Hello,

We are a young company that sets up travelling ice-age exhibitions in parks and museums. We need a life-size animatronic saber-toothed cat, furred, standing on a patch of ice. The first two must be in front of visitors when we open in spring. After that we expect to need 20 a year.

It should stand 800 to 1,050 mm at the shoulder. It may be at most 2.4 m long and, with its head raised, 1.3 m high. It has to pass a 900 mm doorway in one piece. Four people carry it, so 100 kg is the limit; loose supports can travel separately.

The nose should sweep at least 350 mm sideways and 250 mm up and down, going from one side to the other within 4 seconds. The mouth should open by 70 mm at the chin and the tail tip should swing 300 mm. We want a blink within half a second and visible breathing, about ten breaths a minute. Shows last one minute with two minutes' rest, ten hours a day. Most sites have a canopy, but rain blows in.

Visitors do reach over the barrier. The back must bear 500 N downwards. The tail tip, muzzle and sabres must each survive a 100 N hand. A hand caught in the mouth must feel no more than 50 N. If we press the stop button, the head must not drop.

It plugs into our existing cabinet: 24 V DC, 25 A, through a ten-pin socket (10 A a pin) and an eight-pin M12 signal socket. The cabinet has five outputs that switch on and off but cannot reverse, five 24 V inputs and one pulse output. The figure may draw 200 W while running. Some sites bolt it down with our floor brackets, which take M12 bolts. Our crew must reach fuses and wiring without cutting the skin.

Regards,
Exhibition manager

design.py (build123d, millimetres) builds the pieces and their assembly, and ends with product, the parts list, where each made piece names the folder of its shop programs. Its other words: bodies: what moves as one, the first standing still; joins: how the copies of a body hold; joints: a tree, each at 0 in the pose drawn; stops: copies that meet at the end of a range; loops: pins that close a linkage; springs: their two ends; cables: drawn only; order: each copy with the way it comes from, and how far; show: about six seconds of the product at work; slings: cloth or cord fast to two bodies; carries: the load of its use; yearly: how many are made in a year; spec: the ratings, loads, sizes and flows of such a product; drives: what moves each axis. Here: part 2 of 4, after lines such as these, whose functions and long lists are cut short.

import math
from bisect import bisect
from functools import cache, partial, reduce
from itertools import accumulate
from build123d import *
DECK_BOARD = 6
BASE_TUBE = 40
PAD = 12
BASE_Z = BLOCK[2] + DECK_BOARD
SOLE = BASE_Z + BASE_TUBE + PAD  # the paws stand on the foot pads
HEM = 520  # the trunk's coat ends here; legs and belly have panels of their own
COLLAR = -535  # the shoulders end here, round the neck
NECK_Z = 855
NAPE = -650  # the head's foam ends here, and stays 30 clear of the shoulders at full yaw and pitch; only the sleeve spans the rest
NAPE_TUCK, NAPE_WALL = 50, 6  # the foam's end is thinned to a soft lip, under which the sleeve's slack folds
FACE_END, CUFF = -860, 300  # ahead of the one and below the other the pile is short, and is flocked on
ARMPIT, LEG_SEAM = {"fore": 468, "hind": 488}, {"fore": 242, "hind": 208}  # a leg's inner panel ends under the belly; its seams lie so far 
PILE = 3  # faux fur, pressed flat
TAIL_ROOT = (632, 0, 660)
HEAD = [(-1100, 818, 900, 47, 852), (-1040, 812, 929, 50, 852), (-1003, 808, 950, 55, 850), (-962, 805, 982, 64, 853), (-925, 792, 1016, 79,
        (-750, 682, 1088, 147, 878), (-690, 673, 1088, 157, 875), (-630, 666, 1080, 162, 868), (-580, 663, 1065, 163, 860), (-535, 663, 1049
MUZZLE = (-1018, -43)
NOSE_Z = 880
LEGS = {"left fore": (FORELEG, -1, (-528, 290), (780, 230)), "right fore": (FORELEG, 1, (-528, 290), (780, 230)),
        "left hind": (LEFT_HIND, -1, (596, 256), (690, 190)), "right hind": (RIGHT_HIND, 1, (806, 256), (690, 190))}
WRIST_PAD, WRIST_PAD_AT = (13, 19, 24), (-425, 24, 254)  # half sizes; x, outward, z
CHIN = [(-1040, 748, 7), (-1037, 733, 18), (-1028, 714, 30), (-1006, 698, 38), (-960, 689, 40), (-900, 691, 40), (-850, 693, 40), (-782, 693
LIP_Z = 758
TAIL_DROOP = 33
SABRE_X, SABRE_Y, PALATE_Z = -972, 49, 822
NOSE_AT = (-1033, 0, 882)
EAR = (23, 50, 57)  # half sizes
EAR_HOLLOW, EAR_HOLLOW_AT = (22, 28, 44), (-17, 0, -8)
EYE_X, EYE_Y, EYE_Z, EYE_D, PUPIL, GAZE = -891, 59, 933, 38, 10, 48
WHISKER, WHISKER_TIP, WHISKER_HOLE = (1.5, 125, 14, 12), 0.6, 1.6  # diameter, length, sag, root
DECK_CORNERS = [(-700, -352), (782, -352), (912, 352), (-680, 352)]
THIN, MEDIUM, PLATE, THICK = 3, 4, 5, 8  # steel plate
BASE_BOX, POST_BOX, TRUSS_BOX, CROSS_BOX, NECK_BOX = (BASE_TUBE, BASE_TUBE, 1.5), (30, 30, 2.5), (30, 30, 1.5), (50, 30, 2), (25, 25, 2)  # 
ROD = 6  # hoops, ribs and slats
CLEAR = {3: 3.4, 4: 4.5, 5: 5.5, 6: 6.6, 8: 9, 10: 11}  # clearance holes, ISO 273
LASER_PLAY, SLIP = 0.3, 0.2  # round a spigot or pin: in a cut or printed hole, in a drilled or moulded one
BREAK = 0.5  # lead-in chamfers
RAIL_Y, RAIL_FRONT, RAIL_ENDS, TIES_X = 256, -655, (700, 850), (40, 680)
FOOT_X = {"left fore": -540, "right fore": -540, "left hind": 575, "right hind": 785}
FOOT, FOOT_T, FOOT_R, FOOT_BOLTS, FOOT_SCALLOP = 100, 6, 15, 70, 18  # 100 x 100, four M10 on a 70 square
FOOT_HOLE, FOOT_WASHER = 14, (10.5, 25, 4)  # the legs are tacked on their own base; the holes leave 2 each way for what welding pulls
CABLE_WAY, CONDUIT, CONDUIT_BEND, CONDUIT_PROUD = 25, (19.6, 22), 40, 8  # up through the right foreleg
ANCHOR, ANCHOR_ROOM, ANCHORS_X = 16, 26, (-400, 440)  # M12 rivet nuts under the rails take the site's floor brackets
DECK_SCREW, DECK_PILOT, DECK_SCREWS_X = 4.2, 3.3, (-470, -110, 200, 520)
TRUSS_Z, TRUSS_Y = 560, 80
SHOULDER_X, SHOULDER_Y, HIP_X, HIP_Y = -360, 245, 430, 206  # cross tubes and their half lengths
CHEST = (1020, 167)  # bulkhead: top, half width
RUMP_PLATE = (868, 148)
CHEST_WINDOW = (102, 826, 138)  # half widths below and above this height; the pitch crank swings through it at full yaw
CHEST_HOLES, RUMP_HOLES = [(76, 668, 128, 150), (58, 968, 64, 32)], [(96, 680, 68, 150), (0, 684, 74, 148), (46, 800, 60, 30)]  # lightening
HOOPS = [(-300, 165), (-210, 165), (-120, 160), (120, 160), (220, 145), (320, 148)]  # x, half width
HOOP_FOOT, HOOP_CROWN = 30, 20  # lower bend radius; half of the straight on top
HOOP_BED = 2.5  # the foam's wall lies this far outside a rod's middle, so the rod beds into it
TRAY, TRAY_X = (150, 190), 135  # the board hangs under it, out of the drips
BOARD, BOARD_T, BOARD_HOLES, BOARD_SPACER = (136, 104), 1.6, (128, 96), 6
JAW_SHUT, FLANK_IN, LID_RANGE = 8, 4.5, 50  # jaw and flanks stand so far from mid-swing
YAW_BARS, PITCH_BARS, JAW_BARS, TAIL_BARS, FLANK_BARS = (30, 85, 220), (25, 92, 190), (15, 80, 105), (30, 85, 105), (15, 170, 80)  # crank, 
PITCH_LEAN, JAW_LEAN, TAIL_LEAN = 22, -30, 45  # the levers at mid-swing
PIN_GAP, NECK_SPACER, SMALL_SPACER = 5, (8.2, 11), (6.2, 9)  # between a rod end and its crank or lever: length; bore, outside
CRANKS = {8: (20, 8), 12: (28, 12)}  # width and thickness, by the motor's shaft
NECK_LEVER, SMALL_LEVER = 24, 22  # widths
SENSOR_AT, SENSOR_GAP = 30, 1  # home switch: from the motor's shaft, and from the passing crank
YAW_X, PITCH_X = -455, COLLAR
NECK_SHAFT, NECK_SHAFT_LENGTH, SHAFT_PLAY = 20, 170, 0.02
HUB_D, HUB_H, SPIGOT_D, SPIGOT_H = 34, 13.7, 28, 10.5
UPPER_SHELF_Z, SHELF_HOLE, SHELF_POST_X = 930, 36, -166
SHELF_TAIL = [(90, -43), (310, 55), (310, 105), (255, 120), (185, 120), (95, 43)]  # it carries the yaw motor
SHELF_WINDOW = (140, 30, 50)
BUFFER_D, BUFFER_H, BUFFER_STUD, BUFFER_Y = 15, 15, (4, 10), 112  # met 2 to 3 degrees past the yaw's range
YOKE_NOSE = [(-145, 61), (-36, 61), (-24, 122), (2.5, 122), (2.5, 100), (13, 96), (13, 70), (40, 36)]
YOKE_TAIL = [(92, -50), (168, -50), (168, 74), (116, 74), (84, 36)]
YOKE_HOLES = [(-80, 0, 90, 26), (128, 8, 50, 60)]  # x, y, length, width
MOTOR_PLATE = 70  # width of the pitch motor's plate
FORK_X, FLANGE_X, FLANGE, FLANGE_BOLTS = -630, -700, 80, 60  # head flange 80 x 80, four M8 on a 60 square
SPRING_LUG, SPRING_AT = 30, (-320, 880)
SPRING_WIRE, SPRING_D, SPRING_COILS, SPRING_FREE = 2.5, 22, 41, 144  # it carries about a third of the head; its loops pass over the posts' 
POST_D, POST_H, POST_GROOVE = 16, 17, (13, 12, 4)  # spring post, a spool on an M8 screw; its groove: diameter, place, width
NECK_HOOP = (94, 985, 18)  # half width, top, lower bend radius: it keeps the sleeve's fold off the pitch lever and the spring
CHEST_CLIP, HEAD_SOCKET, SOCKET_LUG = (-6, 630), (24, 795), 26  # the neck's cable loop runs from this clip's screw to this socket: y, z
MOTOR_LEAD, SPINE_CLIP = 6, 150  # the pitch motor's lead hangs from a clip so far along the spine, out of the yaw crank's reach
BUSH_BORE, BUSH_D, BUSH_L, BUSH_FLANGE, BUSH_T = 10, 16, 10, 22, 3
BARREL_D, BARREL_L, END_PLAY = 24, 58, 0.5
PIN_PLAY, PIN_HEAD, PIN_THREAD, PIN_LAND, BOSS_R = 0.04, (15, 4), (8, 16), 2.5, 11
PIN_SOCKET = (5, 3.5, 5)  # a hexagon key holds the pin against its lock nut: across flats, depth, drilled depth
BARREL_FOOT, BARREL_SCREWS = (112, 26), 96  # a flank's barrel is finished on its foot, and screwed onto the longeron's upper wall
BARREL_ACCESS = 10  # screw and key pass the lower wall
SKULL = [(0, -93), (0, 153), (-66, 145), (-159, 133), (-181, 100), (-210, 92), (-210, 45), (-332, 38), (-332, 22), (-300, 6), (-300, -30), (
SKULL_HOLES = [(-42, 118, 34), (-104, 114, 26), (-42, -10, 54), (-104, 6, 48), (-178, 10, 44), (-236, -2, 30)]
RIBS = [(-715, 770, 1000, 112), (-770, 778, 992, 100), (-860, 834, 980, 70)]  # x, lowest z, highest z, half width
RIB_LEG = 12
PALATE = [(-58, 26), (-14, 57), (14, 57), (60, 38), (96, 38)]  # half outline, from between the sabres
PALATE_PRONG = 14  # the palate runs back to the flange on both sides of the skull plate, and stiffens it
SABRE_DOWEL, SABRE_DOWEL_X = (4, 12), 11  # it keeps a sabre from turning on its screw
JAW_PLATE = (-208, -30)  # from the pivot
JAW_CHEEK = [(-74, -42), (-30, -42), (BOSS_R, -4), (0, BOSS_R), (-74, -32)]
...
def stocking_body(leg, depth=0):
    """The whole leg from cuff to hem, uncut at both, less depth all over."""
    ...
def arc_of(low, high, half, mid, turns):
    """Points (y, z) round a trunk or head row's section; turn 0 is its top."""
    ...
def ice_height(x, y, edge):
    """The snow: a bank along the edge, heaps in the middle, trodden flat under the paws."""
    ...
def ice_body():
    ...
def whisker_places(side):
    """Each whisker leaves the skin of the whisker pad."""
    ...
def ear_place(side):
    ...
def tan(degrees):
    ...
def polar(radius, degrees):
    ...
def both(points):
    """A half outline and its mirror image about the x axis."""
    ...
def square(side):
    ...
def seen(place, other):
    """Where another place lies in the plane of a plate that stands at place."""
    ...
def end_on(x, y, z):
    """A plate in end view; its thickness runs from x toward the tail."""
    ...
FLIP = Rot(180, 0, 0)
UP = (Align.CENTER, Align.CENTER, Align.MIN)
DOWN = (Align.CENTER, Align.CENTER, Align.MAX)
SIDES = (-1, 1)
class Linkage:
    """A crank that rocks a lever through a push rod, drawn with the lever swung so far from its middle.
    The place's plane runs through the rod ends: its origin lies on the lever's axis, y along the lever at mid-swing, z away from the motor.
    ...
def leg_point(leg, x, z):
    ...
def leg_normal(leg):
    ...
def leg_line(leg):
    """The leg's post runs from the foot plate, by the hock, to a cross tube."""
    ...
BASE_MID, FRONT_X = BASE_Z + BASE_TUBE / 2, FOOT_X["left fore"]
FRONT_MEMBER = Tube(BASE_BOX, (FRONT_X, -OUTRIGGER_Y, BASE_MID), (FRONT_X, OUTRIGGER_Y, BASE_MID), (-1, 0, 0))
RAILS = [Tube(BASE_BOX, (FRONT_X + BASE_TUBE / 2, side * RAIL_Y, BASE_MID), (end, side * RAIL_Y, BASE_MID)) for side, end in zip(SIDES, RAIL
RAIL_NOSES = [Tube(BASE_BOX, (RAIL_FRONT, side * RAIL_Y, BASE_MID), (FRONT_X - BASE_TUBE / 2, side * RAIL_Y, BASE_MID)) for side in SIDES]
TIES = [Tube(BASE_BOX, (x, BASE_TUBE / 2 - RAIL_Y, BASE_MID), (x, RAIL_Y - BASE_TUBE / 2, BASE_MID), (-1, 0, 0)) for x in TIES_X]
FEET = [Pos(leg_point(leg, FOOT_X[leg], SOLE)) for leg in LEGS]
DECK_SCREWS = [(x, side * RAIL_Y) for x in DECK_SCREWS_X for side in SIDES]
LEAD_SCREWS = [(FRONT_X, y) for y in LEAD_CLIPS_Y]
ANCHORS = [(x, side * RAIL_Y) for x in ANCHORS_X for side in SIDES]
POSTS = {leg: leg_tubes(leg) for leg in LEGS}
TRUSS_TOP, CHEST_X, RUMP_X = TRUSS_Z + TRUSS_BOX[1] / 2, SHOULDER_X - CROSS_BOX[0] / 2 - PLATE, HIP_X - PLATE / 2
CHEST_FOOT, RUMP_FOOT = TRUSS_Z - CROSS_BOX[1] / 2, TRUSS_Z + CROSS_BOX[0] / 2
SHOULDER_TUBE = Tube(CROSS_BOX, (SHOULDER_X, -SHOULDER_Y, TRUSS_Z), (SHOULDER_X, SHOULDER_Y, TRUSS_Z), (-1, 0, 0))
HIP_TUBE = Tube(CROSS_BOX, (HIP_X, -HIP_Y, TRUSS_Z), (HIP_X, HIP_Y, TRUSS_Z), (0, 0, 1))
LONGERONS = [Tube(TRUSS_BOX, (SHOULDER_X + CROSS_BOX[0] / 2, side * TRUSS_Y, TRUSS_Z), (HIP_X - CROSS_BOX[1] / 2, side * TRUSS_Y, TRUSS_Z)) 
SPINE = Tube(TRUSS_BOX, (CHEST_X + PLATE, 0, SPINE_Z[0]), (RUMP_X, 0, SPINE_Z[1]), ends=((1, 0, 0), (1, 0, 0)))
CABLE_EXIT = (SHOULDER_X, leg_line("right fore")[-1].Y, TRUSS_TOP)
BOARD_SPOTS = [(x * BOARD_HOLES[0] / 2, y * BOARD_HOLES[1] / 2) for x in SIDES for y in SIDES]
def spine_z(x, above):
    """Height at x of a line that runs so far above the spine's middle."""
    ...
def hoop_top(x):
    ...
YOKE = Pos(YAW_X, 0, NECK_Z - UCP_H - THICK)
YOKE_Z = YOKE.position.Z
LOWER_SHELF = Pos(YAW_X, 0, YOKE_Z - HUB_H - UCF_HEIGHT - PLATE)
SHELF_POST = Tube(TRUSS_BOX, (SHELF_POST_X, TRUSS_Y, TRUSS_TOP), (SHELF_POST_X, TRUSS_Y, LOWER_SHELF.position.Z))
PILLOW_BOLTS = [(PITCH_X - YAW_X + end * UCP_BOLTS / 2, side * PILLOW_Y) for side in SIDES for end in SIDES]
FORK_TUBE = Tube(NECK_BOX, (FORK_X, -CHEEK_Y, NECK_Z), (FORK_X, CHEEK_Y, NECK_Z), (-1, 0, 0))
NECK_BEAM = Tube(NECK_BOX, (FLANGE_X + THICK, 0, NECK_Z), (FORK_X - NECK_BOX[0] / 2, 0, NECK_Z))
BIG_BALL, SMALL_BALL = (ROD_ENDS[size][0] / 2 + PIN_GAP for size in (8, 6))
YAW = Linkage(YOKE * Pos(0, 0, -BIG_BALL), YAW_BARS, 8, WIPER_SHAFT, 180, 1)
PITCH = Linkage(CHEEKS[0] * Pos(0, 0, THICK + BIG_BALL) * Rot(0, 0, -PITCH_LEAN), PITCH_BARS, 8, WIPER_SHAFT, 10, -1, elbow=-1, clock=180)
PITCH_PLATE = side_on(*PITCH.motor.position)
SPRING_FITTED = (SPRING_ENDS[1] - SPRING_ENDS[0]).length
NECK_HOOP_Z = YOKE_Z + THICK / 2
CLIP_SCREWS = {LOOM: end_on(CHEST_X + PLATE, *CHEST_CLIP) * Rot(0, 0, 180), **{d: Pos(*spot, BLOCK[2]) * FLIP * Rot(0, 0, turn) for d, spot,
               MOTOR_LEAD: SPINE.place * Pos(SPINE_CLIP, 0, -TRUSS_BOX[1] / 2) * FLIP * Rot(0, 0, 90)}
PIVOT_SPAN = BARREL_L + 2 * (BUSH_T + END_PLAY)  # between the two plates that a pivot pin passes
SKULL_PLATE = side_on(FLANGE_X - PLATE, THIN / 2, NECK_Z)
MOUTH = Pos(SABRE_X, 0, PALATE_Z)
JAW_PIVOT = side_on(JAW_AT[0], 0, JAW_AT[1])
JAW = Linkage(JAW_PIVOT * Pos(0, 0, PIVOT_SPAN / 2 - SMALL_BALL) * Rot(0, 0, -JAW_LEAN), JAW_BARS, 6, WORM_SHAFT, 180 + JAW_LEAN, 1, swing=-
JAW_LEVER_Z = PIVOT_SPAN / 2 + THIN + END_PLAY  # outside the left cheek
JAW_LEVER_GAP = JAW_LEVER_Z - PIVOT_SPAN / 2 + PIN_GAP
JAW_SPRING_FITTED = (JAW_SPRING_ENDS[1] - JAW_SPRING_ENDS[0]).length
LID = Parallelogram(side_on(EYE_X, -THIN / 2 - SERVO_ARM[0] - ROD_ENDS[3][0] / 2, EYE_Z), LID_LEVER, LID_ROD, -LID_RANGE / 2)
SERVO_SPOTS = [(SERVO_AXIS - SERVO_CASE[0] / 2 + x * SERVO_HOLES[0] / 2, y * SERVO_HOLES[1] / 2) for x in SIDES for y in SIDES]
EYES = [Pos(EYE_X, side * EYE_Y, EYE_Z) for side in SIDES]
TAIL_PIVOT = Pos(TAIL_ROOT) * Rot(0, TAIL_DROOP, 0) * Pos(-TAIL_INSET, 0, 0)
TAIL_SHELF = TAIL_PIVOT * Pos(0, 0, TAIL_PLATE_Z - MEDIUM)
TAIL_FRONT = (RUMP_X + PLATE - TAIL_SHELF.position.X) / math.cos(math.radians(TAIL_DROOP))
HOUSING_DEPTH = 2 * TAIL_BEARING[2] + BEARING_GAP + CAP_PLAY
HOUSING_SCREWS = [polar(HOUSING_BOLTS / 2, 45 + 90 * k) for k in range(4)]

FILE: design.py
TAIL_SPRING_HUBS = [TAIL_SPRING[3] / 2, TAIL_SPRING[1] - TAIL_SPRING[3] / 2]
TAIL_SCREWS = [TAIL_PIVOT * place * Pos(0, 0, TAIL_ROD / 2) for place in (Rot(90, 0, 0), *(Pos(TAIL_SPRING_X + hub, 0, 0) for hub in TAIL_SPRING_HUBS))]
FRICTION_Z, CLUTCH_CAP_Z = SPINDLE_HEAD[1] - FRICTION_T, SPINDLE_HEAD[1] + MEDIUM + 2 * DISC_FITTED
DISC_SPRINGS = [TAIL_PIVOT * Pos(0, 0, SPINDLE_HEAD[1] + MEDIUM), TAIL_PIVOT * Pos(0, 0, CLUTCH_CAP_Z) * FLIP]
WAG = Linkage(TAIL_PIVOT * Pos(0, 0, SPINDLE_HEAD[1] - SMALL_BALL) * Rot(0, 0, TAIL_LEAN), TAIL_BARS, 6, WORM_SHAFT, 180 - TAIL_LEAN, 1, hand=-1)

# Flanks: one motor with two shaft ends stands between them
FLANK_Z = TRUSS_TOP + PLATE + BARREL_D / 2
BARREL_SPOTS = [(end * BARREL_SCREWS / 2, 0) for end in SIDES]
BARREL_FEET = [Pos(0, side * TRUSS_Y, TRUSS_TOP) for side in SIDES]
FLANK_X = WORM_BOX[2] / 2 + WORM_SHAFT[1] + SMALL_BALL
FLANKS = [Linkage(Rot(0, 0, 90 - side * 90) * end_on(FLANK_X, TRUSS_Y, FLANK_Z), FLANK_BARS, 6, WORM_SHAFT, 90, -1, hand=-1, elbow=side, swing=FLANK_IN) for side in SIDES]
FLANK_PIVOTS = [flank.place * Pos(0, 0, -SMALL_BALL - THIN - PIVOT_SPAN / 2) for flank in FLANKS]
SLAT_SPOTS = [(SLAT_Y - TRUSS_Y, z - FLANK_Z) for z in SLATS_Z]
BREATH_POST = end_on(-WORM_BOX[2] / 2 - THIN, 0, 0) * Pos(0, FLANKS[0].motor.position.Z)

PIVOTS = [JAW_PIVOT, *FLANK_PIVOTS]
PIVOT_WASHERS = [pivot * Pos(0, 0, z) for pivot, z in zip(PIVOTS, (JAW_LEVER_Z + MEDIUM, *[PIVOT_SPAN / 2 + THIN] * 2))]
BIG_LINKS, SMALL_LINKS = [YAW, PITCH], [JAW, WAG, *FLANKS]
LEVER_BOLTS = [link.bolt(grip) for link, grip in zip(SMALL_LINKS, (JAW_LEVER_GAP + MEDIUM, PIN_GAP + MEDIUM, *[PIN_GAP + THIN] * 2))]
WORM_MOTORS = [link.motor for link in SMALL_LINKS[:3]]
SENSORS = [motor * Pos(SENSOR_AT, 0, WORM_SHAFT[1] - CRANKS[WORM_SHAFT[0]][1] - SENSOR_GAP) for motor in WORM_MOTORS]
WIPER_HOLES = [polar(WIPER_BOLTS / 2, 30 + 120 * k) for k in range(3)]
KEY_PLACE = Pos(WIPER_SHAFT[0] / 2 - KEY_SEAT, 0, WIPER_SHAFT[1] - KEY_LENGTH / 2) * Rot(0, 90, 0)
WIPER_PLUG = Pos(0, -16, -WIPER_GEAR[3] - 8) * FLIP
WORM_TAGS = [Pos(WORM_END - WORM_BOX[0] - WORM_CAN[1] - 8, side * 0.33 * WORM_CAN[0], -WORM_BOX[2] / 2) for side in SIDES]


# ---- Shared features ----
def outline(points, radius):
    with BuildSketch() as shape:
        Polygon(*points)
        fillet(shape.vertices(), radius)
    return shape.sketch


def arch(height, half, radius, foot=HOOP_FOOT):
    """The section of hoops, bulkheads and the room inside the foam; it stands on y = 0."""
    with BuildSketch() as shape:
        Rectangle(2 * half, height, align=UP[1:])
        low, high = shape.vertices().group_by(Axis.Y)
        fillet(high, radius)
        fillet(shape.vertices().group_by(Axis.Y)[0], foot)
    return shape.sketch


def arm(tip, width):
    """A lever from the origin to its pin."""
    with BuildSketch() as shape:
        SlotCenterPoint(tip / 2, tip, width)
    return shape.sketch


def holes(d, spots):
    with BuildSketch() as shape:
        with Locations(*spots):
            Circle(d / 2)
    return shape.sketch


def wiper_mount(place):
    """Holes for a wiper-type motor."""
    return holes(WIPER_BOSS[0] + 1, [place]) + holes(CLEAR[6], [place * Pos(spot) for spot in WIPER_HOLES])


def worm_mount(place):
    """Holes for a 58 x 40 gearbox, and the M8 x 1 thread of its home switch."""
    return holes(WORM_BOSS + 1, [place]) + holes(CLEAR[4], [place * Pos(spot) for spot in WORM_HOLES]) + holes(SENSOR_D, [place * Pos(SENSOR_AT, 0)])


def flange_unit_mount():
    return holes(SHELF_HOLE, [(0, 0)]) + holes(CLEAR[10], square(UCF_BOLTS))


def sawn(tube, drilled=()):
    """A tube along x, cut at both ends. drilled: (spot in the figure, diameter, walls) of upright holes, from below."""
    width, height, wall = tube.section
    with BuildPart() as bar:
        with BuildSketch(Plane.YZ.offset(-width - height)):
            RectangleRounded(width, height, wall + 1)
            RectangleRounded(width - 2 * wall, height - 2 * wall, 1, mode=Mode.SUBTRACT)
        extrude(amount=tube.length + 2 * (width + height))
        for x, (mitre, bevel), keep in zip((0, tube.length), tube.cuts, (Keep.TOP, Keep.BOTTOM)):
            split(bisect_by=Plane((x, 0, 0), z_dir=(1, -tan(mitre), -tan(bevel))), keep=keep)
        for spot, d, walls in drilled:
            with Locations(seen(tube.place, Pos(spot)) * Pos(0, 0, -height / 2)):
                Cylinder(d / 2, height * walls / 2, align=UP, mode=Mode.SUBTRACT)
    return bar.part


def bent(corners, radii):
    """Rod, bent in the plane z = 0."""
    with BuildPart() as rod:
        with BuildLine() as path:
            FilletPolyline(*corners, radius=radii)
        with BuildSketch(Plane(corners[0], z_dir=Vector(corners[1]) - Vector(corners[0]))):
            Circle(ROD / 2)
        sweep(path=path.line)
    return rod.part


def turned(profile):
    """A piece about z from its half section (radius, z); a third number breaks that corner."""
    with BuildPart() as piece:
        with BuildSketch(Plane.XZ) as section:
            Polygon(*(corner[:2] for corner in profile))
            for r, z, size in (corner for corner in profile if len(corner) == 3):
                chamfer(section.vertices().sort_by_distance((r, z))[0], size)
        revolve(axis=Axis.Z)
    return piece.part


def ring(bore, outside, low, high, edge=0):
    return [(r / 2, z, edge)[:3 if edge and r else 2] for r, z in ((bore, low), (outside, low), (outside, high), (bore, high))]


def threaded_end(d, pitch, shoulder, tip):
    """Corners of a thread from its shoulder, by its relief, to its tip."""
    way = math.copysign(1, tip - shoulder)
    return [(d / 2 - 0.8 * pitch, shoulder), (d / 2 - 0.8 * pitch, shoulder + way * 2 * pitch), (d / 2, shoulder + way * 2 * pitch), (d / 2, tip, 0.8 * pitch), (0, tip)]


# ---- Base ----
def make_deck():
    with BuildPart() as deck:
        with BuildSketch():
            add(outline(DECK_CORNERS, 6))
            add(holes(CLEAR[4], DECK_SCREWS + LEAD_SCREWS), mode=Mode.SUBTRACT)
            add(holes(ANCHOR_ROOM, [*ANCHORS, seen(Pos(), FEET[1])]), mode=Mode.SUBTRACT)
        extrude(amount=DECK_BOARD)
    return deck.part


def make_front_member():
    return sawn(FRONT_MEMBER, [(FEET[1].position, CABLE_WAY, 2), *((spot, DECK_PILOT, 1) for spot in LEAD_SCREWS)])


def rail(side):
    return sawn(RAILS[side > 0], [*(((x, side * RAIL_Y), ANCHOR, 1) for x in ANCHORS_X), *(((x, side * RAIL_Y), DECK_PILOT, 1) for x in DECK_SCREWS_X)])


def make_left_rail():
    return rail(-1)


def make_right_rail():
    return rail(1)


def make_rail_nose():
    return sawn(RAIL_NOSES[0])


def make_cross_member():
    return sawn(TIES[0])


def foot_square(thickness, bolt):
    with BuildPart() as plate:
        with BuildSketch():
            RectangleRounded(FOOT, FOOT, FOOT_R)
            Circle(CABLE_WAY / 2, mode=Mode.SUBTRACT)
            with PolarLocations(FOOT / 2, 4):
                Circle(FOOT_SCALLOP, mode=Mode.SUBTRACT)
            with GridLocations(FOOT_BOLTS, FOOT_BOLTS, 2, 2):
                Circle(bolt / 2, mode=Mode.SUBTRACT)
        extrude(amount=thickness)
    return plate.part


def make_foot_pad():
    return foot_square(PAD, 10)


def make_foot_plate():
    return foot_square(FOOT_T, FOOT_HOLE)


# ---- Legs and trunk frame ----
def make_left_fore_post():
    return sawn(POSTS["left fore"][0])


def make_right_fore_post():
    return sawn(POSTS["right fore"][0])


def make_left_shank():
    return sawn(POSTS["left hind"][0])


def make_left_thigh():
    return sawn(POSTS["left hind"][1])


def make_right_shank():
    return sawn(POSTS["right hind"][0])


def make_right_thigh():
    return sawn(POSTS["right hind"][1])


def make_shoulder_tube():
    return sawn(SHOULDER_TUBE, [(CABLE_EXIT, CABLE_WAY, 2)])


def make_hip_tube():
    return sawn(HIP_TUBE)


def make_longeron():
    return sawn(LONGERONS[0], [((x, -TRUSS_Y), d, walls) for x, _ in BARREL_SPOTS for d, walls in ((CLEAR[5], 2), (BARREL_ACCESS, 1))])


def make_spine():
    return sawn(SPINE, [(CLIP_SCREWS[MOTOR_LEAD].position, DECK_PILOT, 1)])


def bulkhead(foot, top, half, windows):
    with BuildSketch() as shape:
        add(arch(top - foot, half, half - HOOP_CROWN))
        for y, z, width, height in windows:
            with Locations(*{(side * y, z - foot) for side in SIDES}):
                RectangleRounded(width, height, 12, mode=Mode.SUBTRACT)
    return shape.sketch


def make_chest_bulkhead():
    narrow, sill, wide = CHEST_WINDOW
    window = [(narrow, LOWER_SHELF.position.Z), (narrow, sill), (wide, sill), (wide, UPPER_SHELF_Z)]
    with BuildPart() as plate:
        with BuildSketch():
            add(bulkhead(CHEST_FOOT, *CHEST, CHEST_HOLES))
            add(outline([(side * y, z - CHEST_FOOT) for side in (1, -1) for y, z in window[::side]], 8), mode=Mode.SUBTRACT)
            add(holes(BUFFER_STUD[0], [(side * BUFFER_Y, YOKE_Z + THICK / 2 - CHEST_FOOT) for side in SIDES]), mode=Mode.SUBTRACT)
            add(holes(5, [(CHEST_CLIP[0], CHEST_CLIP[1] - CHEST_FOOT)]), mode=Mode.SUBTRACT)
        extrude(amount=PLATE)
    return plate.part


def make_rump_bulkhead():
    with BuildPart() as plate:
        extrude(bulkhead(RUMP_FOOT, *RUMP_PLATE, RUMP_HOLES), PLATE)
    return plate.part


def hoop_path(number):
    """A hoop runs from one longeron over the spine to the other."""
    (x, half), start = HOOPS[number], TRUSS_Y + TRUSS_BOX[0] / 2
    top = round(hoop_top(x) - TRUSS_Z, 2)
    return [(-start, 0), (-half, 0), (-half, top), (half, top), (half, 0), (start, 0)], [HOOP_FOOT, half - HOOP_CROWN, half - HOOP_CROWN, HOOP_FOOT]


def make_withers_hoop():
    return bent(*hoop_path(0))


def make_shoulder_hoop():
    return bent(*hoop_path(1))


def make_chest_hoop():
    return bent(*hoop_path(2))


def make_flank_hoop():
    return bent(*hoop_path(3))


def make_loin_hoop():
    return bent(*hoop_path(4))


def make_hip_hoop():
    return bent(*hoop_path(5))


def make_board_tray():
    with BuildPart() as tray:
        with BuildSketch():
            RectangleRounded(*TRAY, 5)
            add(holes(3, BOARD_SPOTS), mode=Mode.SUBTRACT)
        extrude(amount=THIN)
    return tray.part


def make_junction_board():
    with BuildPart() as board:
        with BuildSketch():
            Rectangle(*BOARD)
            add(holes(3.2, BOARD_SPOTS), mode=Mode.SUBTRACT)
        extrude(amount=BOARD_T)
    return board.part


# ---- Neck ----
def make_lower_shelf():
    with BuildPart() as shelf:
        with BuildSketch():
            add(outline([(-UCF_SIDE / 2, UCF_SIDE / 2), (-UCF_SIDE / 2, -UCF_SIDE / 2), *SHELF_TAIL], (UCF_SIDE - UCF_BOLTS) / 2))
            add(flange_unit_mount(), mode=Mode.SUBTRACT)
            add(holes(SHELF_WINDOW[2], [SHELF_WINDOW[:2]]), mode=Mode.SUBTRACT)
            add(wiper_mount(seen(LOWER_SHELF, YAW.motor)), mode=Mode.SUBTRACT)
        extrude(amount=PLATE)
    return shelf.part


def make_upper_shelf():
    with BuildPart() as shelf:
        with BuildSketch() as shape:
            Polygon(*both([(-UCF_SIDE / 2, UCF_SIDE / 2), (CHEST_X - YAW_X, UCF_SIDE / 2)]))
            fillet(shape.vertices().group_by(Axis.X)[0], (UCF_SIDE - UCF_BOLTS) / 2)
            add(flange_unit_mount(), mode=Mode.SUBTRACT)
        extrude(amount=PLATE)
    return shelf.part


def make_shelf_post():
    return sawn(SHELF_POST)


def make_yoke():
    with BuildPart() as yoke:
        with BuildSketch():
            add(outline([*((x, -y) for x, y in YOKE_NOSE), *YOKE_TAIL, *reversed(YOKE_NOSE)], 4))
            for x, y, length, width in YOKE_HOLES:
                with Locations((x, y)):
                    RectangleRounded(length, width, 12, mode=Mode.SUBTRACT)
            Circle((SPIGOT_D + LASER_PLAY) / 2, mode=Mode.SUBTRACT)
            add(holes(CLEAR[10], PILLOW_BOLTS), mode=Mode.SUBTRACT)
            add(holes(8, [seen(YOKE, YAW.ends[1])]), mode=Mode.SUBTRACT)
        extrude(amount=THICK)
    return yoke.part


def neck_hoop_path():
    """From one edge of the yoke over the pillow blocks to the other."""
    (half, top, foot), start = NECK_HOOP, YOKE_NOSE[0][1]
    top = round(top - NECK_HOOP_Z, 2)
    return [(-start, 0), (-half, 0), (-half, top), (half, top), (half, 0), (start, 0)], [foot, half - HOOP_CROWN, half - HOOP_CROWN, foot]


def make_neck_hoop():
    return bent(*neck_hoop_path())


def upright_lug(width, height):
    """Round-headed, about its hole; it stands on the yoke."""
    with BuildSketch() as shape:
        Circle(width / 2)
        Rectangle(width, height, align=DOWN[1:])
    return shape.sketch


def make_pitch_motor_plate():
    with BuildPart() as plate:
        with BuildSketch():
            add(upright_lug(MOTOR_PLATE, PITCH_PLATE.position.Z - YOKE_Z - THICK))
            add(wiper_mount(seen(PITCH_PLATE, PITCH.motor)), mode=Mode.SUBTRACT)
        extrude(amount=PLATE)
    return plate.part


def make_spring_lug():
    with BuildPart() as lug:
        with BuildSketch():
            add(upright_lug(SPRING_LUG, SPRING_AT[1] - YOKE_Z - THICK))
            Circle(8 / 2, mode=Mode.SUBTRACT)
        extrude(amount=THICK)
    return lug.part


def make_fork_cheek():
    tip, front = polar(PITCH_BARS[1], 90 - PITCH_LEAN), FORK_X - PITCH_X - NECK_BOX[0] / 2 - PLATE
    with BuildPart() as cheek:
        with BuildSketch():
            add(outline(both([(front, NECK_BOX[1] / 2 + PLATE), (0, HUB_D / 2 + PLATE)]), 4))
            Circle(HUB_D / 2 + PLATE + 2)
            add(arm(tip, NECK_LEVER))
            Circle((SPIGOT_D + LASER_PLAY) / 2, mode=Mode.SUBTRACT)
            add(holes(8, [tip]), mode=Mode.SUBTRACT)
        extrude(amount=THICK)
    return cheek.part


def make_fork_tube():
    return sawn(FORK_TUBE)


def make_neck_beam():
    return sawn(NECK_BEAM)


def head_flange(thickness, bolt):
    with BuildPart() as flange:
        with BuildSketch():
            RectangleRounded(FLANGE, FLANGE, (FLANGE - FLANGE_BOLTS) / 2)
            with GridLocations(FLANGE_BOLTS, FLANGE_BOLTS, 2, 2):
                Circle(bolt / 2, mode=Mode.SUBTRACT)
        extrude(amount=thickness)
    return flange.part


def make_neck_flange():
    return head_flange(THICK, 8)


def make_skull_flange():
    """A lug under it takes the head's socket."""
    y, z = HEAD_SOCKET[0], HEAD_SOCKET[1] - NECK_Z
    with BuildPart() as flange:
        add(head_flange(PLATE, CLEAR[8]))
        with BuildSketch():
            with Locations((y, z)):
                Circle(SOCKET_LUG / 2)
                Rectangle(SOCKET_LUG, -z - FLANGE / 2 + PLATE, align=UP[1:])
                Circle((SOCKET_D + LASER_PLAY) / 2, mode=Mode.SUBTRACT)
        extrude(amount=PLATE)
    return flange.part


HUB_SCREW = Pos(0, 0, -HUB_H / 2) * Rot(0, 90, 0) * Pos(0, 0, (NECK_SHAFT - SHAFT_PLAY) / 2)


def make_hub():
    with BuildPart() as hub:
        add(turned([(NECK_SHAFT / 2, -HUB_H, BREAK), (HUB_D / 2, -HUB_H, BREAK), (HUB_D / 2, 0), (SPIGOT_D / 2, 0), (SPIGOT_D / 2, SPIGOT_H, BREAK), (NECK_SHAFT / 2, SPIGOT_H, BREAK)]))
        with Locations(HUB_SCREW):
            Cylinder(6 / 2, NECK_SHAFT, mode=Mode.SUBTRACT)
    return hub.part


def make_neck_shaft():
    return turned(ring(0, NECK_SHAFT - SHAFT_PLAY, -NECK_SHAFT_LENGTH / 2, NECK_SHAFT_LENGTH / 2, 2 * BREAK))


def make_spring_post():
    (d, at, width), bore = POST_GROOVE, NECK_SPACER[0] / 2
    groove = [(POST_D / 2, at + width / 2), (d / 2, at + width / 2), (d / 2, at - width / 2), (POST_D / 2, at - width / 2)]
    return turned([(bore, POST_H), (POST_D / 2, POST_H, BREAK), *groove, (POST_D / 2, 0), (bore, 0)])


def make_neck_spring():
    return turned(ring(SPRING_D - 2 * SPRING_WIRE, SPRING_D, 0, SPRING_FITTED))


# ---- Cranks and pivots ----
def crank_screw(shaft):
    """Where a crank's set screw bears: on the key of a neck motor, on the flat of a small one."""
    return Pos(shaft / 2 + (KEY - KEY_SEAT if shaft == WIPER_SHAFT[0] else -SHAFT_FLAT), 0, CRANKS[shaft][1] / 2) * Rot(0, 90, 0)


def crank(shaft, bore, throws, pin, screw):
    (width, thickness), low, high = CRANKS[shaft], min(0, *throws), max(throws)
    with BuildPart() as piece:
        with BuildSketch():
            with Locations((0, (low + high) / 2)):
                SlotCenterToCenter(high - low, width, rotation=90)
            add(holes(pin, [(0, throw) for throw in throws]), mode=Mode.SUBTRACT)
            add(bore, mode=Mode.SUBTRACT)
        extrude(amount=thickness)
        with Locations(crank_screw(shaft)):
            Cylinder(screw / 2, width, align=UP, mode=Mode.SUBTRACT)
    return piece.part


def make_neck_crank(keyway=True):
    shaft = WIPER_SHAFT[0]
    with BuildSketch() as bore:
        Circle(shaft / 2)
        if keyway:
            Rectangle(shaft / 2 + KEY_WAY, KEY, align=(Align.MIN, Align.CENTER))
    return crank(shaft, bore.sketch, (YAW_BARS[0], -PITCH_BARS[0]), 8, 5)


def make_small_crank():
    shaft = WORM_SHAFT[0]
    with BuildSketch() as bore:
        Circle((shaft + LASER_PLAY) / 2)
        split(bisect_by=Plane.YZ.offset((shaft + LASER_PLAY) / 2 - SHAFT_FLAT), keep=Keep.BOTTOM)
    return crank(shaft, bore.sketch, (JAW_BARS[0], TAIL_BARS[0]), 6, 4)


def make_neck_pin_spacer():
    return turned(ring(*NECK_SPACER, 0, PIN_GAP))


def make_small_pin_spacer():
    return turned(ring(*SMALL_SPACER, 0, PIN_GAP))


def make_jaw_pin_spacer():
    return turned(ring(*SMALL_SPACER, 0, JAW_LEVER_GAP))


def make_pivot_barrel():
    return turned(ring(BUSH_D, BARREL_D, -BARREL_L / 2, BARREL_L / 2, BREAK))


def make_barrel_foot():
    with BuildPart() as foot:
        with BuildSketch():
            RectangleRounded(*BARREL_FOOT, 3)
            add(holes(5, BARREL_SPOTS), mode=Mode.SUBTRACT)
        extrude(amount=PLATE)
    return foot.part


PIN_TOP = -PIVOT_SPAN / 2 - THIN - END_PLAY - PIN_HEAD[1]


def pivot_pin(shoulder, socket):
    """A land centres the lever that the nut clamps against the shoulder."""
    (head, high), (thread, length), (key, deep, drilled) = PIN_HEAD, PIN_THREAD, PIN_SOCKET
    seat, shank, land = PIN_TOP + high, (BUSH_BORE - PIN_PLAY) / 2, shoulder + PIN_LAND
    with BuildPart() as pin:
        add(turned([(0, PIN_TOP), (head / 2, PIN_TOP, BREAK), (head / 2, seat), (shank, seat), (shank, shoulder), (thread / 2, shoulder), (thread / 2, land), *threaded_end(thread, 1.25, land, shoulder + length)]))
        if socket:
            with BuildSketch(Plane.XY.offset(PIN_TOP)):
                RegularPolygon(key / 2, 6, major_radius=False)
            extrude(amount=deep, mode=Mode.SUBTRACT)
            with Locations((0, 0, PIN_TOP)):
                Cylinder(key / 2 - 0.05, drilled, align=UP, mode=Mode.SUBTRACT)
    return pin.part


def make_flank_pin(socket=True):
    return pivot_pin(PIVOT_SPAN / 2, socket)


def make_jaw_pin(socket=True):
    return pivot_pin(JAW_LEVER_Z, socket)

def pivot_plate(shape, pin=None, thickness=THIN):
    """A plate on a pivot pin. One with a lever is clamped against the pin's shoulder."""
    with BuildPart() as plate:
        with BuildSketch():
            Circle(BOSS_R)
            add(shape)
            if pin:
                add(arm(pin.position, RIB_WIDTH))
                add(holes(6 + LASER_PLAY, [pin]), mode=Mode.SUBTRACT)
            Circle(((PIN_THREAD[0] if pin else BUSH_BORE) + LASER_PLAY) / 2, mode=Mode.SUBTRACT)
        extrude(amount=thickness)
    return plate.part


# ---- Skull and jaw ----
def make_skull_plate():
    servo, eye = seen(SKULL_PLATE, LID.motor), seen(SKULL_PLATE, EYES[0])
    with BuildPart() as plate:
        with BuildSketch():
            add(outline(SKULL, 4))
            for x, z, d in SKULL_HOLES:
                add(holes(d, [(x, z)]), mode=Mode.SUBTRACT)
            add(holes(BARREL_D + LASER_PLAY, [seen(SKULL_PLATE, JAW_PIVOT)]), mode=Mode.SUBTRACT)
            add(worm_mount(seen(SKULL_PLATE, JAW.motor)), mode=Mode.SUBTRACT)
            with Locations(servo * Pos(SERVO_AXIS - SERVO_CASE[0] / 2, 0)):
                Rectangle(SERVO_CASE[0] + 0.5, SERVO_CASE[1] + 0.5, mode=Mode.SUBTRACT)
            add(holes(3, [servo * Pos(spot) for spot in SERVO_SPOTS]), mode=Mode.SUBTRACT)
            add(holes(LID_SHAFT + 1, [eye]), mode=Mode.SUBTRACT)
            add(holes(CLEAR[3], [eye * Pos(spot) for spot in CUP_SCREWS]), mode=Mode.SUBTRACT)
        extrude(amount=THIN)
    return plate.part


def rib_path(number):
    """A rib stands on the skull plate with both ends."""
    _, low, high, half = RIBS[number]
    reach, top = half - THIN / 2, (high - low) / 2
    return [(0, -top), (reach, -top), (reach, top), (0, top)], [math.floor(reach) - RIB_LEG] * 2


def make_nape_rib():
    return bent(*rib_path(0))


def make_cheek_rib():
    return bent(*rib_path(1))


def make_brow_rib():
    return bent(*rib_path(2))


def palate_outline():
    back, half = FLANGE_X - PLATE - SABRE_X, THIN / 2 + PALATE_PRONG
    return outline(both([*PALATE, (PALATE[-1][0] + PALATE[-1][1] - half, half), (back, half)]), 8)


def make_palate_plate():
    with BuildPart() as plate:
        with BuildSketch():
            add(palate_outline())
            with Locations((PALATE[-1][0], 0)):
                Rectangle(FLANGE_X - SABRE_X, THIN + LASER_PLAY, align=(Align.MIN, Align.CENTER), mode=Mode.SUBTRACT)
            add(holes(CLEAR[6], [(0, side * SABRE_Y) for side in SIDES]), mode=Mode.SUBTRACT)
            add(holes(SABRE_DOWEL[0] + LASER_PLAY, [(SABRE_DOWEL_X, side * SABRE_Y) for side in SIDES]), mode=Mode.SUBTRACT)
        extrude(amount=THIN)
    return plate.part


def make_jaw_cheek():
    hook = JAW_HOOKS[1]
    with BuildSketch() as shape:
        add(outline(JAW_CHEEK, 3))
        with Locations(hook):
            add(arm(Vector(0, -HOOK_LUG), HOOK_LUG))
        add(holes(HOOK_HOLE, [hook]) + holes(6 + LASER_PLAY, [polar(*JAW_STOP)]), mode=Mode.SUBTRACT)
    return pivot_plate(shape.sketch)


def make_jaw_lever():
    (radius, start), width = JAW_STOP, CAP_HEADS[6][0] + 2 * LASER_PLAY
    inset = math.degrees(LASER_PLAY / radius)
    way = CenterArc((0, 0), radius, start + inset, JAW_RELIEF - 2 * inset)
    with BuildSketch() as shape:
        SlotArc(way, width + 2 * STOP_RIM)
        add([arm(way @ end, width + STOP_RIM) for end in (0, 1)])
        add(arm(Vector(JAW_HOOKS[0]), HOOK_LUG))
        SlotArc(way, width, mode=Mode.SUBTRACT)
        add(holes(HOOK_HOLE, JAW_HOOKS[:1]), mode=Mode.SUBTRACT)
    return pivot_plate(shape.sketch, seen(JAW_PIVOT, JAW.ends[1]), MEDIUM)


def make_jaw_spring():
    return turned(ring(JAW_SPRING_D - 2 * JAW_SPRING_WIRE, JAW_SPRING_D, 0, JAW_SPRING_FITTED))


def make_jaw_plate():
    with BuildPart() as plate:
        with BuildSketch() as shape:
            Polygon(*both([(x, PIVOT_SPAN / 2) for x in JAW_PLATE]))
            fillet(shape.vertices().group_by(Axis.X)[0], PIVOT_SPAN / 2 - 4)
        extrude(amount=THIN)
    return plate.part


def make_lid_shaft():
    return turned(ring(0, LID_SHAFT, -LID_SHAFT_Y, LID_SHAFT_Y))


# ---- Tail and flanks ----
def make_tail_plate():
    with BuildPart() as plate:
        with BuildSketch():
            Polygon(*both([(TAIL_FRONT, TAIL_PLATE_Y), (TAIL_PLATE_END, TAIL_PLATE_Y)]))
            Circle(HOUSING_FLANGE[0] / 2 + 2)
            Circle((HOUSING_D + LASER_PLAY) / 2, mode=Mode.SUBTRACT)
            add(holes(4, HOUSING_SCREWS), mode=Mode.SUBTRACT)
            add(worm_mount(seen(TAIL_SHELF, WAG.motor)), mode=Mode.SUBTRACT)
        extrude(amount=MEDIUM)
    return plate.part


def make_tail_gusset():
    tip = polar(TAIL_PLATE_END - TAIL_FRONT, -TAIL_DROOP)
    with BuildPart() as gusset:
        extrude(outline([(0, 0), (0, -GUSSET_DEPTH), tip + polar(2 * MEDIUM, -90 - TAIL_DROOP), tip], 2), THIN)
    return gusset.part


def make_tail_stop():
    (width, height), (gap, depth) = TAIL_STOP, TAIL_STOP_GAP
    with BuildPart() as stop:
        with BuildSketch() as fork:
            Rectangle(width, height, align=UP[1:])
            with Locations((0, height)):
                Rectangle(gap, depth, align=DOWN[1:], mode=Mode.SUBTRACT)
            fillet(fork.vertices().filter_by_position(Axis.Y, height - depth, height), PLATE / 2)
        extrude(amount=PLATE)
    return stop.part


def make_tail_housing():
    (flange, flange_t), (lip, lip_t), seat = HOUSING_FLANGE, HOUSING_LIP, (TAIL_BEARING[1] - BEARING_PRESS) / 2
    end = -HOUSING_DEPTH - lip_t
    with BuildPart() as housing:
        add(turned([(seat, 0, BREAK), (seat, -HOUSING_DEPTH), (lip / 2, -HOUSING_DEPTH), (lip / 2, end), (HOUSING_D / 2, end, BREAK), (HOUSING_D / 2, -flange_t), (flange / 2, -flange_t), (flange / 2, 0, BREAK)]))
        with Locations(*HOUSING_SCREWS):
            Hole(CLEAR[4] / 2, flange_t)
    return housing.part


def make_bearing_cap():
    with BuildPart() as cap:
        with BuildSketch():
            Circle(HOUSING_FLANGE[0] / 2)
            Circle(CAP_HOLE / 2, mode=Mode.SUBTRACT)
            add(holes(CLEAR[4], HOUSING_SCREWS), mode=Mode.SUBTRACT)
        extrude(amount=THIN)
    return cap.part


def make_bearing_spacer():
    return turned(ring(TAIL_BEARING[0] + SLIP, SPINDLE_COLLAR, 0, BEARING_GAP))


SPINDLE_SEAT = TAIL_PLATE_Z + HOUSING_FLANGE[1] - CAP_PLAY
SPINDLE_END = SPINDLE_SEAT + CAP_PLAY - HOUSING_DEPTH + 1  # short of the lower ring, so that the nut clamps the stack


def make_tail_spindle():
    (head, high), journal, (thread, length) = SPINDLE_HEAD, TAIL_BEARING[0] / 2, SPINDLE_THREAD
    with BuildPart() as spindle:
        add(turned([(0, CLUTCH_CAP_Z), (SPINDLE_SPIGOT / 2, CLUTCH_CAP_Z, BREAK), (SPINDLE_SPIGOT / 2, FRICTION_Z), (head / 2, FRICTION_Z), (head / 2, -high, BREAK), (SPINDLE_COLLAR / 2, -high),
                    (SPINDLE_COLLAR / 2, SPINDLE_SEAT), (journal, SPINDLE_SEAT), (journal, SPINDLE_END), *threaded_end(thread, 1.5, SPINDLE_END, SPINDLE_END - length)]))
        Cylinder((TAIL_ROD + SLIP) / 2, head + 2, rotation=(0, 90, 0), mode=Mode.SUBTRACT)
        Cylinder(6 / 2, CLUTCH_CAP_Z, align=UP, mode=Mode.SUBTRACT)
        Cylinder(6 / 2, head, rotation=(90, 0, 0), align=UP, mode=Mode.SUBTRACT)
    return spindle.part


def make_tail_lever():
    pin = seen(TAIL_PIVOT, WAG.ends[1])
    with BuildPart() as lever:
        with BuildSketch():
            Circle(CLUTCH_D / 2)
            add(arm(pin.position, SMALL_LEVER))
            Circle((SPINDLE_SPIGOT + LASER_PLAY) / 2, mode=Mode.SUBTRACT)
            add(holes(6 + LASER_PLAY, [pin]), mode=Mode.SUBTRACT)
        extrude(amount=MEDIUM)
    return lever.part


def make_friction_washer():
    return turned(ring(SPINDLE_SPIGOT + LASER_PLAY, SPINDLE_HEAD[0], 0, FRICTION_T))


def make_clutch_cap():
    return turned(ring(CLEAR[6], CLUTCH_D, 0, MEDIUM))


def make_tail_stub():
    return turned(ring(0, TAIL_ROD, TAIL_ROD_SPAN[0], TAIL_SPRING_X + TAIL_SPRING[3]))


def make_tail_rod():
    return turned(ring(0, TAIL_ROD, TAIL_SPRING_X + TAIL_SPRING[1] - TAIL_SPRING[3], TAIL_ROD_SPAN[1]))


def make_breath_post():
    middle, (width, waist) = BREATH_POST.position.Z, BREATH_PLATE
    edge = [(TRUSS_Y - TRUSS_BOX[0] / 2, CHEST_FOOT), (TRUSS_Y - TRUSS_BOX[0] / 2, TRUSS_TOP), (width / 2, waist), (width / 2, spine_z(-WORM_BOX[2] / 2, -TRUSS_BOX[1] / 2))]
    with BuildPart() as post:
        with BuildSketch():
            add(outline([(side * y, z - middle) for side in (1, -1) for y, z in edge[::side]], 2))
            add(worm_mount(seen(BREATH_POST, FLANKS[0].motor)), mode=Mode.SUBTRACT)
        extrude(amount=THIN)
    return post.part


def flank_rib_shape():
    (x, low), (_, high) = SLAT_SPOTS[0], SLAT_SPOTS[-1]
    with BuildSketch() as shape:
        add(outline([(0, -BOSS_R), (x, low - RIB_END), (x, high + RIB_END), (x - RIB_WIDTH, high + RIB_END), (x - RIB_WIDTH, low + RIB_END / 2), (0, BOSS_R)], 2))
        add(holes(ROD + LASER_PLAY, SLAT_SPOTS), mode=Mode.SUBTRACT)
    return shape.sketch


def make_flank_rib():
    return pivot_plate(flank_rib_shape())


def make_flank_lever():
    return pivot_plate(flank_rib_shape(), seen(FLANK_PIVOTS[0], FLANKS[0].ends[1]))


def make_flank_slat():
    return turned(ring(0, ROD, -SLAT_LENGTH / 2, SLAT_LENGTH / 2))


# ---- Foam and fur. Each foam piece is a sculpted body less its hollows. ----
def box(x0, x1, y0, y1, z0, z1):
    return Solid.make_box(x1 - x0, y1 - y0, z1 - z0, Plane((x0, y0, z0)))


def across(points, half):
    """A hollow from its side view, through the figure's middle."""
    with BuildPart() as hollow:
        with BuildSketch(Plane.XZ):
            Polygon(*points)
        extrude(amount=half, both=True)
    return hollow.part


def prism(points, low, high):
    """A hollow from its top view."""
    with BuildPart() as hollow:
        with BuildSketch(Plane.XY.offset(low)):
            Polygon(*points)
        extrude(amount=high - low, dir=(0, 0, 1))
    return hollow.part


def room(rows):
    """A hollow through rows (x, lowest z, highest z, half width, upper radius, lower radius)."""
    with BuildPart() as hollow:
        for x, low, high, half, *radii in rows:
            with BuildSketch(Plane(end_on(x, 0, low))):
                add(arch(high - low, half, *radii))
        loft(ruled=True)
    return hollow.part


def hollowed(body, hollows):
    with BuildPart() as piece:
        add(body)
        for hollow in hollows:
            add(hollow, mode=Mode.SUBTRACT)
    return piece.part


def within(body, x0=-1200, x1=1200, z0=0, z1=1200):
    return (body & box(x0, x1, -500, 500, z0, z1)).solid()


def neck_opening():
    sections = []
    for x in (COLLAR - 10, COLLAR + COLLAR_DEPTH / 2, COLLAR + COLLAR_DEPTH):
        low, high, half, mid = between(HEAD, x)
        points = [(x, y, z) for y, z in arc_of(low - GAP, high + GAP, half + GAP, mid, range(10, 360, 20))]
        sections.append(Wire([Edge.make_spline(points, periodic=True, parameters=list(range(len(points) + 1)))]))
    return Solid.make_loft(sections)


@cache
def trunk_foam(side):
    hoops = [(x, ROOM_FLOOR, hoop_top(x) + HOOP_BED, half + HOOP_BED, half - HOOP_CROWN + HOOP_BED) for x, half in HOOPS]
    plates = [(x, ROOM_FLOOR, top, half, half - HOOP_CROWN) for x, (top, half) in ((CHEST_X + PLATE / 2, CHEST), (HIP_X, RUMP_PLATE))]
    hock, hip = leg_line("right hind" if side > 0 else "left hind")[1:]
    run = (hock.X - hip.X) / (hip.Z - hock.Z)
    hip_x, hip_top, floor = HIP_X - CROSS_BOX[1] / 2, RUMP_FOOT + GAP, HEM - GAP
    spindle = [(0, SPINDLE_END - 22), (HOUSING_FLANGE[0] / 2 + 2 + GAP, SPINDLE_END - 22), (HOUSING_FLANGE[0] / 2 + 2 + GAP, SPINDLE_SEAT + 6), (SPINDLE_HEAD[0] / 2 + 6, SPINDLE_HEAD[1] + 10), (0, SPINDLE_HEAD[1] + 10)]
    return within(trunk_body(side, PILE), x0=COLLAR, z0=HEM), [
        room([*CHEST_ROOM, plates[0], *hoops, plates[1], *RUMP_ROOM]),
        neck_opening(),
        box(HATCH[0], HATCH[1], -HATCH[2], HATCH[2], floor, TRUSS_Z),
        box(CHEST_X - GAP, SHOULDER_X + CROSS_BOX[0], -SHOULDER_Y, SHOULDER_Y, floor, TRUSS_TOP + 60),
        across([(hip_x, floor), (hip.X + run * (hip.Z - floor) + 2 * POST_BOX[0] - 20, floor), (hip.X + GAP, hip_top), (hip_x, hip_top)], HIP_Y + GAP),
        TAIL_PIVOT * prism(both(TAIL_LEVER_ROOM), TAIL_PLATE_Z - 8, SPINDLE_HEAD[1] + 16),
        TAIL_PIVOT * box(-TAIL_BARS[1], TAIL_PLATE_END + GAP, -TAIL_PLATE_Y - GAP, TAIL_PLATE_Y + GAP, TAIL_PLATE_Z - 44, TAIL_PLATE_Z + GAP),
        TAIL_PIVOT * Rot(0, 0, 90) * turned(spindle),
        TAIL_PIVOT * Rot(0, 90, 0) * turned(ring(0, TAIL_HOLE, 0, 2 * TAIL_INSET))]


def make_left_trunk_foam():
    return hollowed(*trunk_foam(-1))


def make_right_trunk_foam():
    return hollowed(*trunk_foam(1))


def coat(side):
    return hollowed(within(trunk_body(side), COLLAR, COAT_END, HEM), [trunk_body(side, PILE)])


def make_left_coat():
    return coat(-1)


def make_right_coat():
    return coat(1)


def make_haunch_fur():
    return hollowed(within(trunk_body(1), x0=COAT_END, z0=HEM, z1=HAUNCH_TOP), [trunk_body(1, PILE)])


BELLY_SPANS = {"chest": (COLLAR + 10, HATCH[0]), "hatch": (HATCH[0] + VENT, HATCH[1] - VENT), "groin": (HATCH[1], TAIL_ROOT[0] - 60)}
HATCH_TAPES = [Pos(sum(HATCH[:2]) / 2, side * HATCH_TAPE_Y, HEM) for side in SIDES]


def drains(part):
    return [Pos(x, 0, SOLE) * Solid.make_cylinder(DRAIN / 2, HEM) for x in DRAINS_X if BELLY_SPANS[part][0] < x < BELLY_SPANS[part][1]]


def belly_foam(part):
    """The hatch's hollow is open at both ends, to the vents."""
    (front, rear), inside = (min(x, BELLY_END) for x in BELLY_SPANS[part]), Pos(0, 0, BELLY_WALL) * belly_body(PILE)
    if part == "hatch":
        hollows = [inside & box(*HATCH[:2], -HATCH[2], HATCH[2], 0, TRUSS_Z), *(place * make_hatch_tape() for place in HATCH_TAPES)]
    else:
        hollows = [within(inside, front + BELLY_WALL / 2, rear - BELLY_WALL / 2)]
    return within(belly_body(PILE), front, rear, z1=HEM), [*hollows, *drains(part)]


def belly_fur(part):
    return hollowed(within(belly_body(), *BELLY_SPANS[part], z1=HEM), [belly_body(PILE)])


def make_chest_foam():
    return hollowed(*belly_foam("chest"))


def make_hatch_foam():
    return hollowed(*belly_foam("hatch"))


def make_groin_foam():
    return hollowed(*belly_foam("groin"))


def make_chest_fur():
    return belly_fur("chest")


def make_hatch_fur():
    return belly_fur("hatch")


def make_groin_fur():
    return belly_fur("groin")


def wrist_pad_place(leg):
    x, out, z = WRIST_PAD_AT
    return Pos(leg_point(leg, x, z)) * Pos(0, LEGS[leg][1] * out, 0) * Rot(0, 0, LEGS[leg][1] * 35)


def leg_panel(leg, half, past=0):
    """The room that a leg's outer (1) or inner (-1) fur panel is trimmed to; with past, so much more."""
    kind, side = leg.split()[1], LEGS[leg][1]
    return box(-1200, 1200, *sorted((side * (LEG_SEAM[kind] - half * past), side * (1 + half) * 250)), CUFF - past, (HEM if half > 0 else ARMPIT[kind]) + past)


def leg_fur(leg, half):
    return hollowed(stocking_body(leg) & leg_panel(leg, half), [stocking_body(leg, PILE)])


@cache
def leg_foam(leg, half):
    """The outer (1) or inner (-1) half of a leg, thinner by the pile under its fur. The paw is flocked."""
    side, line = LEGS[leg][1], leg_line(leg)
    floor = Plane(line[0] + leg_normal(leg) * half * POST_BOX[0] / 2, (1, 0, 0), leg_normal(leg))
    with BuildPart() as channel:
        with BuildSketch(floor):
            for a, b in zip(line, line[1:]):
                a, b = (Vector(*tuple(floor.to_local_coords(p))[:2]) for p in (a, b))
                SlotCenterPoint((a + b) / 2, b, POST_BOX[1] + 2 * GAP)
        extrude(amount=POST_BOX[0], dir=(0, -side * half, 0))
    foot = Pos(leg_point(leg, FOOT_X[leg], SOLE - GAP)) * extrude(RectangleRounded(FOOT + 1, FOOT + 1, FOOT_R), GAP + FOOT_T + FOOT_WASHER[2] + 8)
    pads = [wrist_pad_place(leg) * egg(WRIST_PAD)] * ("fore" in leg and half > 0)
    body = hollowed(leg_body(leg, half), [leg_panel(leg, 1) + leg_panel(leg, -1) - stocking_body(leg, PILE)])
    return body, [channel.part, foot, *[belly_body()] * (half < 0), *pads, *(place * make_claw() for place in claw_places(leg))]


def make_left_foreleg_outside():
    return hollowed(*leg_foam("left fore", 1))


def make_left_foreleg_inside():
    return hollowed(*leg_foam("left fore", -1))


def make_right_foreleg_outside():
    return hollowed(*leg_foam("right fore", 1))


def make_right_foreleg_inside():
    return hollowed(*leg_foam("right fore", -1))


def make_left_hind_leg_outside():
    return hollowed(*leg_foam("left hind", 1))


def make_left_hind_leg_inside():
    return hollowed(*leg_foam("left hind", -1))


def make_right_hind_leg_outside():
    return hollowed(*leg_foam("right hind", 1))


def make_right_hind_leg_inside():
    return hollowed(*leg_foam("right hind", -1))


def make_left_foreleg_outer_fur():
    return leg_fur("left fore", 1)


def make_left_foreleg_inner_fur():
    return leg_fur("left fore", -1)


def make_right_foreleg_outer_fur():
    return leg_fur("right fore", 1)


def make_right_foreleg_inner_fur():
    return leg_fur("right fore", -1)


def make_left_hind_leg_outer_fur():
    return leg_fur("left hind", 1)


def make_left_hind_leg_inner_fur():
    return leg_fur("left hind", -1)


def make_right_hind_leg_outer_fur():
    return leg_fur("right hind", 1)


def make_right_hind_leg_inner_fur():
    return leg_fur("right hind", -1)


def skull_slot(play=0):
    return SKULL_PLATE * Pos(0, 0, -play / 2) * extrude(outline(SKULL, 4), THIN + play)


@cache
def head_foam():
    """The right half: full size at the face, which is flocked, and thinner by the pile under the fur."""
    ribs = [(x, low - HOOP_BED, high + HOOP_BED, half + HOOP_BED, rib_path(k)[1][0] + HOOP_BED) for k, (x, low, high, half) in enumerate(RIBS)]
    front, rear, narrow, wide, top = JAW_SLOT
    eye = EYE_D / 2 + 2 * LID_GAP + LID_T + 0.5
    return within(face_body(), x1=FACE_END) + within(hood_body(PILE), FACE_END, NAPE), [
        room([(*row, row[-1]) for row in (*NECK_ROOM, *ribs, *BROW_ROOM)]),
        within(hood_body(PILE + NAPE_WALL), x0=NAPE - NAPE_TUCK),
        box(MUZZLE[0] + 60, rear, -narrow, narrow, HEM, PALATE_Z - 2),
        box(front, rear + GAP, -wide, wide, LIP_Z - 30, top),
        skull_slot(),
        MOUTH * extrude(lip_outline(), -3 * GUM_T),
        MOUTH * Pos(0, 0, -1) * extrude(palate_outline(), THIN + 1),
        MOUTH * box(-7, 7, -SABRE_Y - 6, SABRE_Y + 6, 0, THIN + 7),
        EYES[1] * Rot(-90, 0, 0) * revolve(Plane.XZ * (Pos(0, -EYE_Y / 2) * SlotCenterToCenter(EYE_Y, 2 * eye, rotation=90)).split(Plane.YZ)),
        Pos(NOSE_AT) * nose_body()]


@cache
def make_right_head_foam():
    body, hollows = head_foam()
    root = WHISKER[-1]
    return hollowed(body, [*hollows, *(place * Rot(0, 90, 0) * turned(ring(0, WHISKER_HOLE, -root, root / 2)) for place in whisker_places(1))])


def make_left_head_foam():
    return mirrored(make_right_head_foam())


def mirrored(right):
    with BuildPart() as left:
        mirror(right, Plane.XZ)
    return left.part


CROWN, THROAT_TURNS = (-40, 40), (140, 220)  # the turns of the head that the two middle panels are cut from


def middle_fur(turns, front):
    """A panel along the middle of the head, as wide as the jaw's slot."""
    return hollowed(hood_body(0, turns) & box(front, NAPE, -JAW_SLOT[2], JAW_SLOT[2], 0, 1200), [hood_body(PILE, turns), box(FACE_END, NAPE, -100, 100, NOSE_Z - 100, NOSE_Z + 100)])


def make_crown_fur():
    return middle_fur(CROWN, FACE_END)


def make_throat_fur():
    return middle_fur(THROAT_TURNS, JAW_SLOT[1] + GAP)


@cache
def make_right_cheek_fur():
    return hollowed(hood_body() & box(FACE_END, NAPE, JAW_SLOT[2], 500, 0, 1200), [hood_body(PILE)])


def make_left_cheek_fur():
    return mirrored(make_right_cheek_fur())


@cache
def make_right_neck_sleeve():
    return hollowed(within(sleeve_body(), NAPE, COLLAR), [sleeve_body(PILE)])


def make_left_neck_sleeve():
    return mirrored(make_right_neck_sleeve())


def make_chin():
    with BuildPart() as chin:
        for x, low, half in stations(CHIN, 20):
            with BuildSketch(Plane.YZ.offset(x)):
                with BuildLine():
                    under = Spline(*arc_of(low, LIP_Z, half, LIP_Z, range(90, 271, 15)))
                    Line(under @ 1, under @ 0)
                make_face()
        loft()
    return chin.part


@cache
def ear_foam():
    """The right ear, whose foot fits the head."""
    return hollowed(egg(EAR), [ear_place(1).inverse() * hood_body()]), [Pos(EAR_HOLLOW_AT) * egg(EAR_HOLLOW)]


@cache
def make_right_ear():
    return hollowed(*ear_foam())


def make_left_ear():
    return mirrored(make_right_ear())


@cache
def tail_foam():
    """The right half: full size at the root, and thinner by the pile under its sleeve."""
    body = within(tail_body(), x1=FUR_START, z0=-500) + within(tail_body(PILE), x0=FUR_START, z0=-500)
    spring, tip = TAIL_SPRING_X + TAIL_SPRING[1] + GAP, TAIL_ROD_SPAN[1]
    core = turned([(0, -TAIL_INSET), (TAIL_SPRING_ROOM / 2, -TAIL_INSET), (TAIL_SPRING_ROOM / 2, spring), (TAIL_ROD / 2, spring), (TAIL_ROD / 2, tip), (0, tip)])
    return body, [Pos(-Vector(TAIL_ROOT)) * trunk_body(1, -GAP), Rot(0, TAIL_DROOP + 90, 0) * Pos(0, 0, -TAIL_INSET) * core]


@cache
def make_right_tail_foam():
    return hollowed(*tail_foam())


def make_left_tail_foam():
    return mirrored(make_right_tail_foam())


@cache
def make_right_tail_fur():
    return hollowed(within(tail_body(), x0=FUR_START, z0=-500), [tail_body(PILE)])


def make_left_tail_fur():
    return mirrored(make_right_tail_fur())


@cache
def ice_foam():
    with BuildPart() as frame:
        for tube in (FRONT_MEMBER, *RAILS, *RAIL_NOSES, *TIES):
            with Locations(tube.place * Pos(tube.length / 2, 0, -1)):
                Box(tube.length + 2, BASE_TUBE + 2, BASE_TUBE + 3)
        with BuildSketch(Plane.XY.offset(BASE_Z - 1)):
            with Locations(*(seen(Pos(), foot) for foot in FEET)):
                RectangleRounded(FOOT + 2, FOOT + 2, FOOT_R)
        extrude(amount=SOLE - BASE_Z + 10)
    bays, (count, rows), width = (FRONT_X, *TIES_X), ICE_POCKETS, 2 * RAIL_Y - BASE_TUBE - ICE_WALL
    with BuildPart() as pockets:
        for front, rear in zip(bays, bays[1:]):
            length = rear - front - BASE_TUBE - ICE_WALL
            long, wide = length / count - ICE_WALL, width / rows - ICE_WALL
            for spot in GridLocations(length / count, width / rows, count, rows).local_locations:
                x, y, _ = spot.position + Vector((front + rear) / 2, 0)
                lowest = min(ice_height(x + u * long, y + v * wide, RAIL_Y) for u in spread(-0.5, 0.5, 7) for v in spread(-0.5, 0.5, 7))
                with BuildSketch(Plane.XY.offset(BASE_Z - 1)):
                    with Locations((x, y)):
                        RectangleRounded(long, wide, ICE_WALL)
                extrude(amount=round(lowest) - ICE_WALL - BASE_Z + 1)
    return ice_body(), [frame.part, pockets.part]


def make_ice():
    return hollowed(*ice_foam())
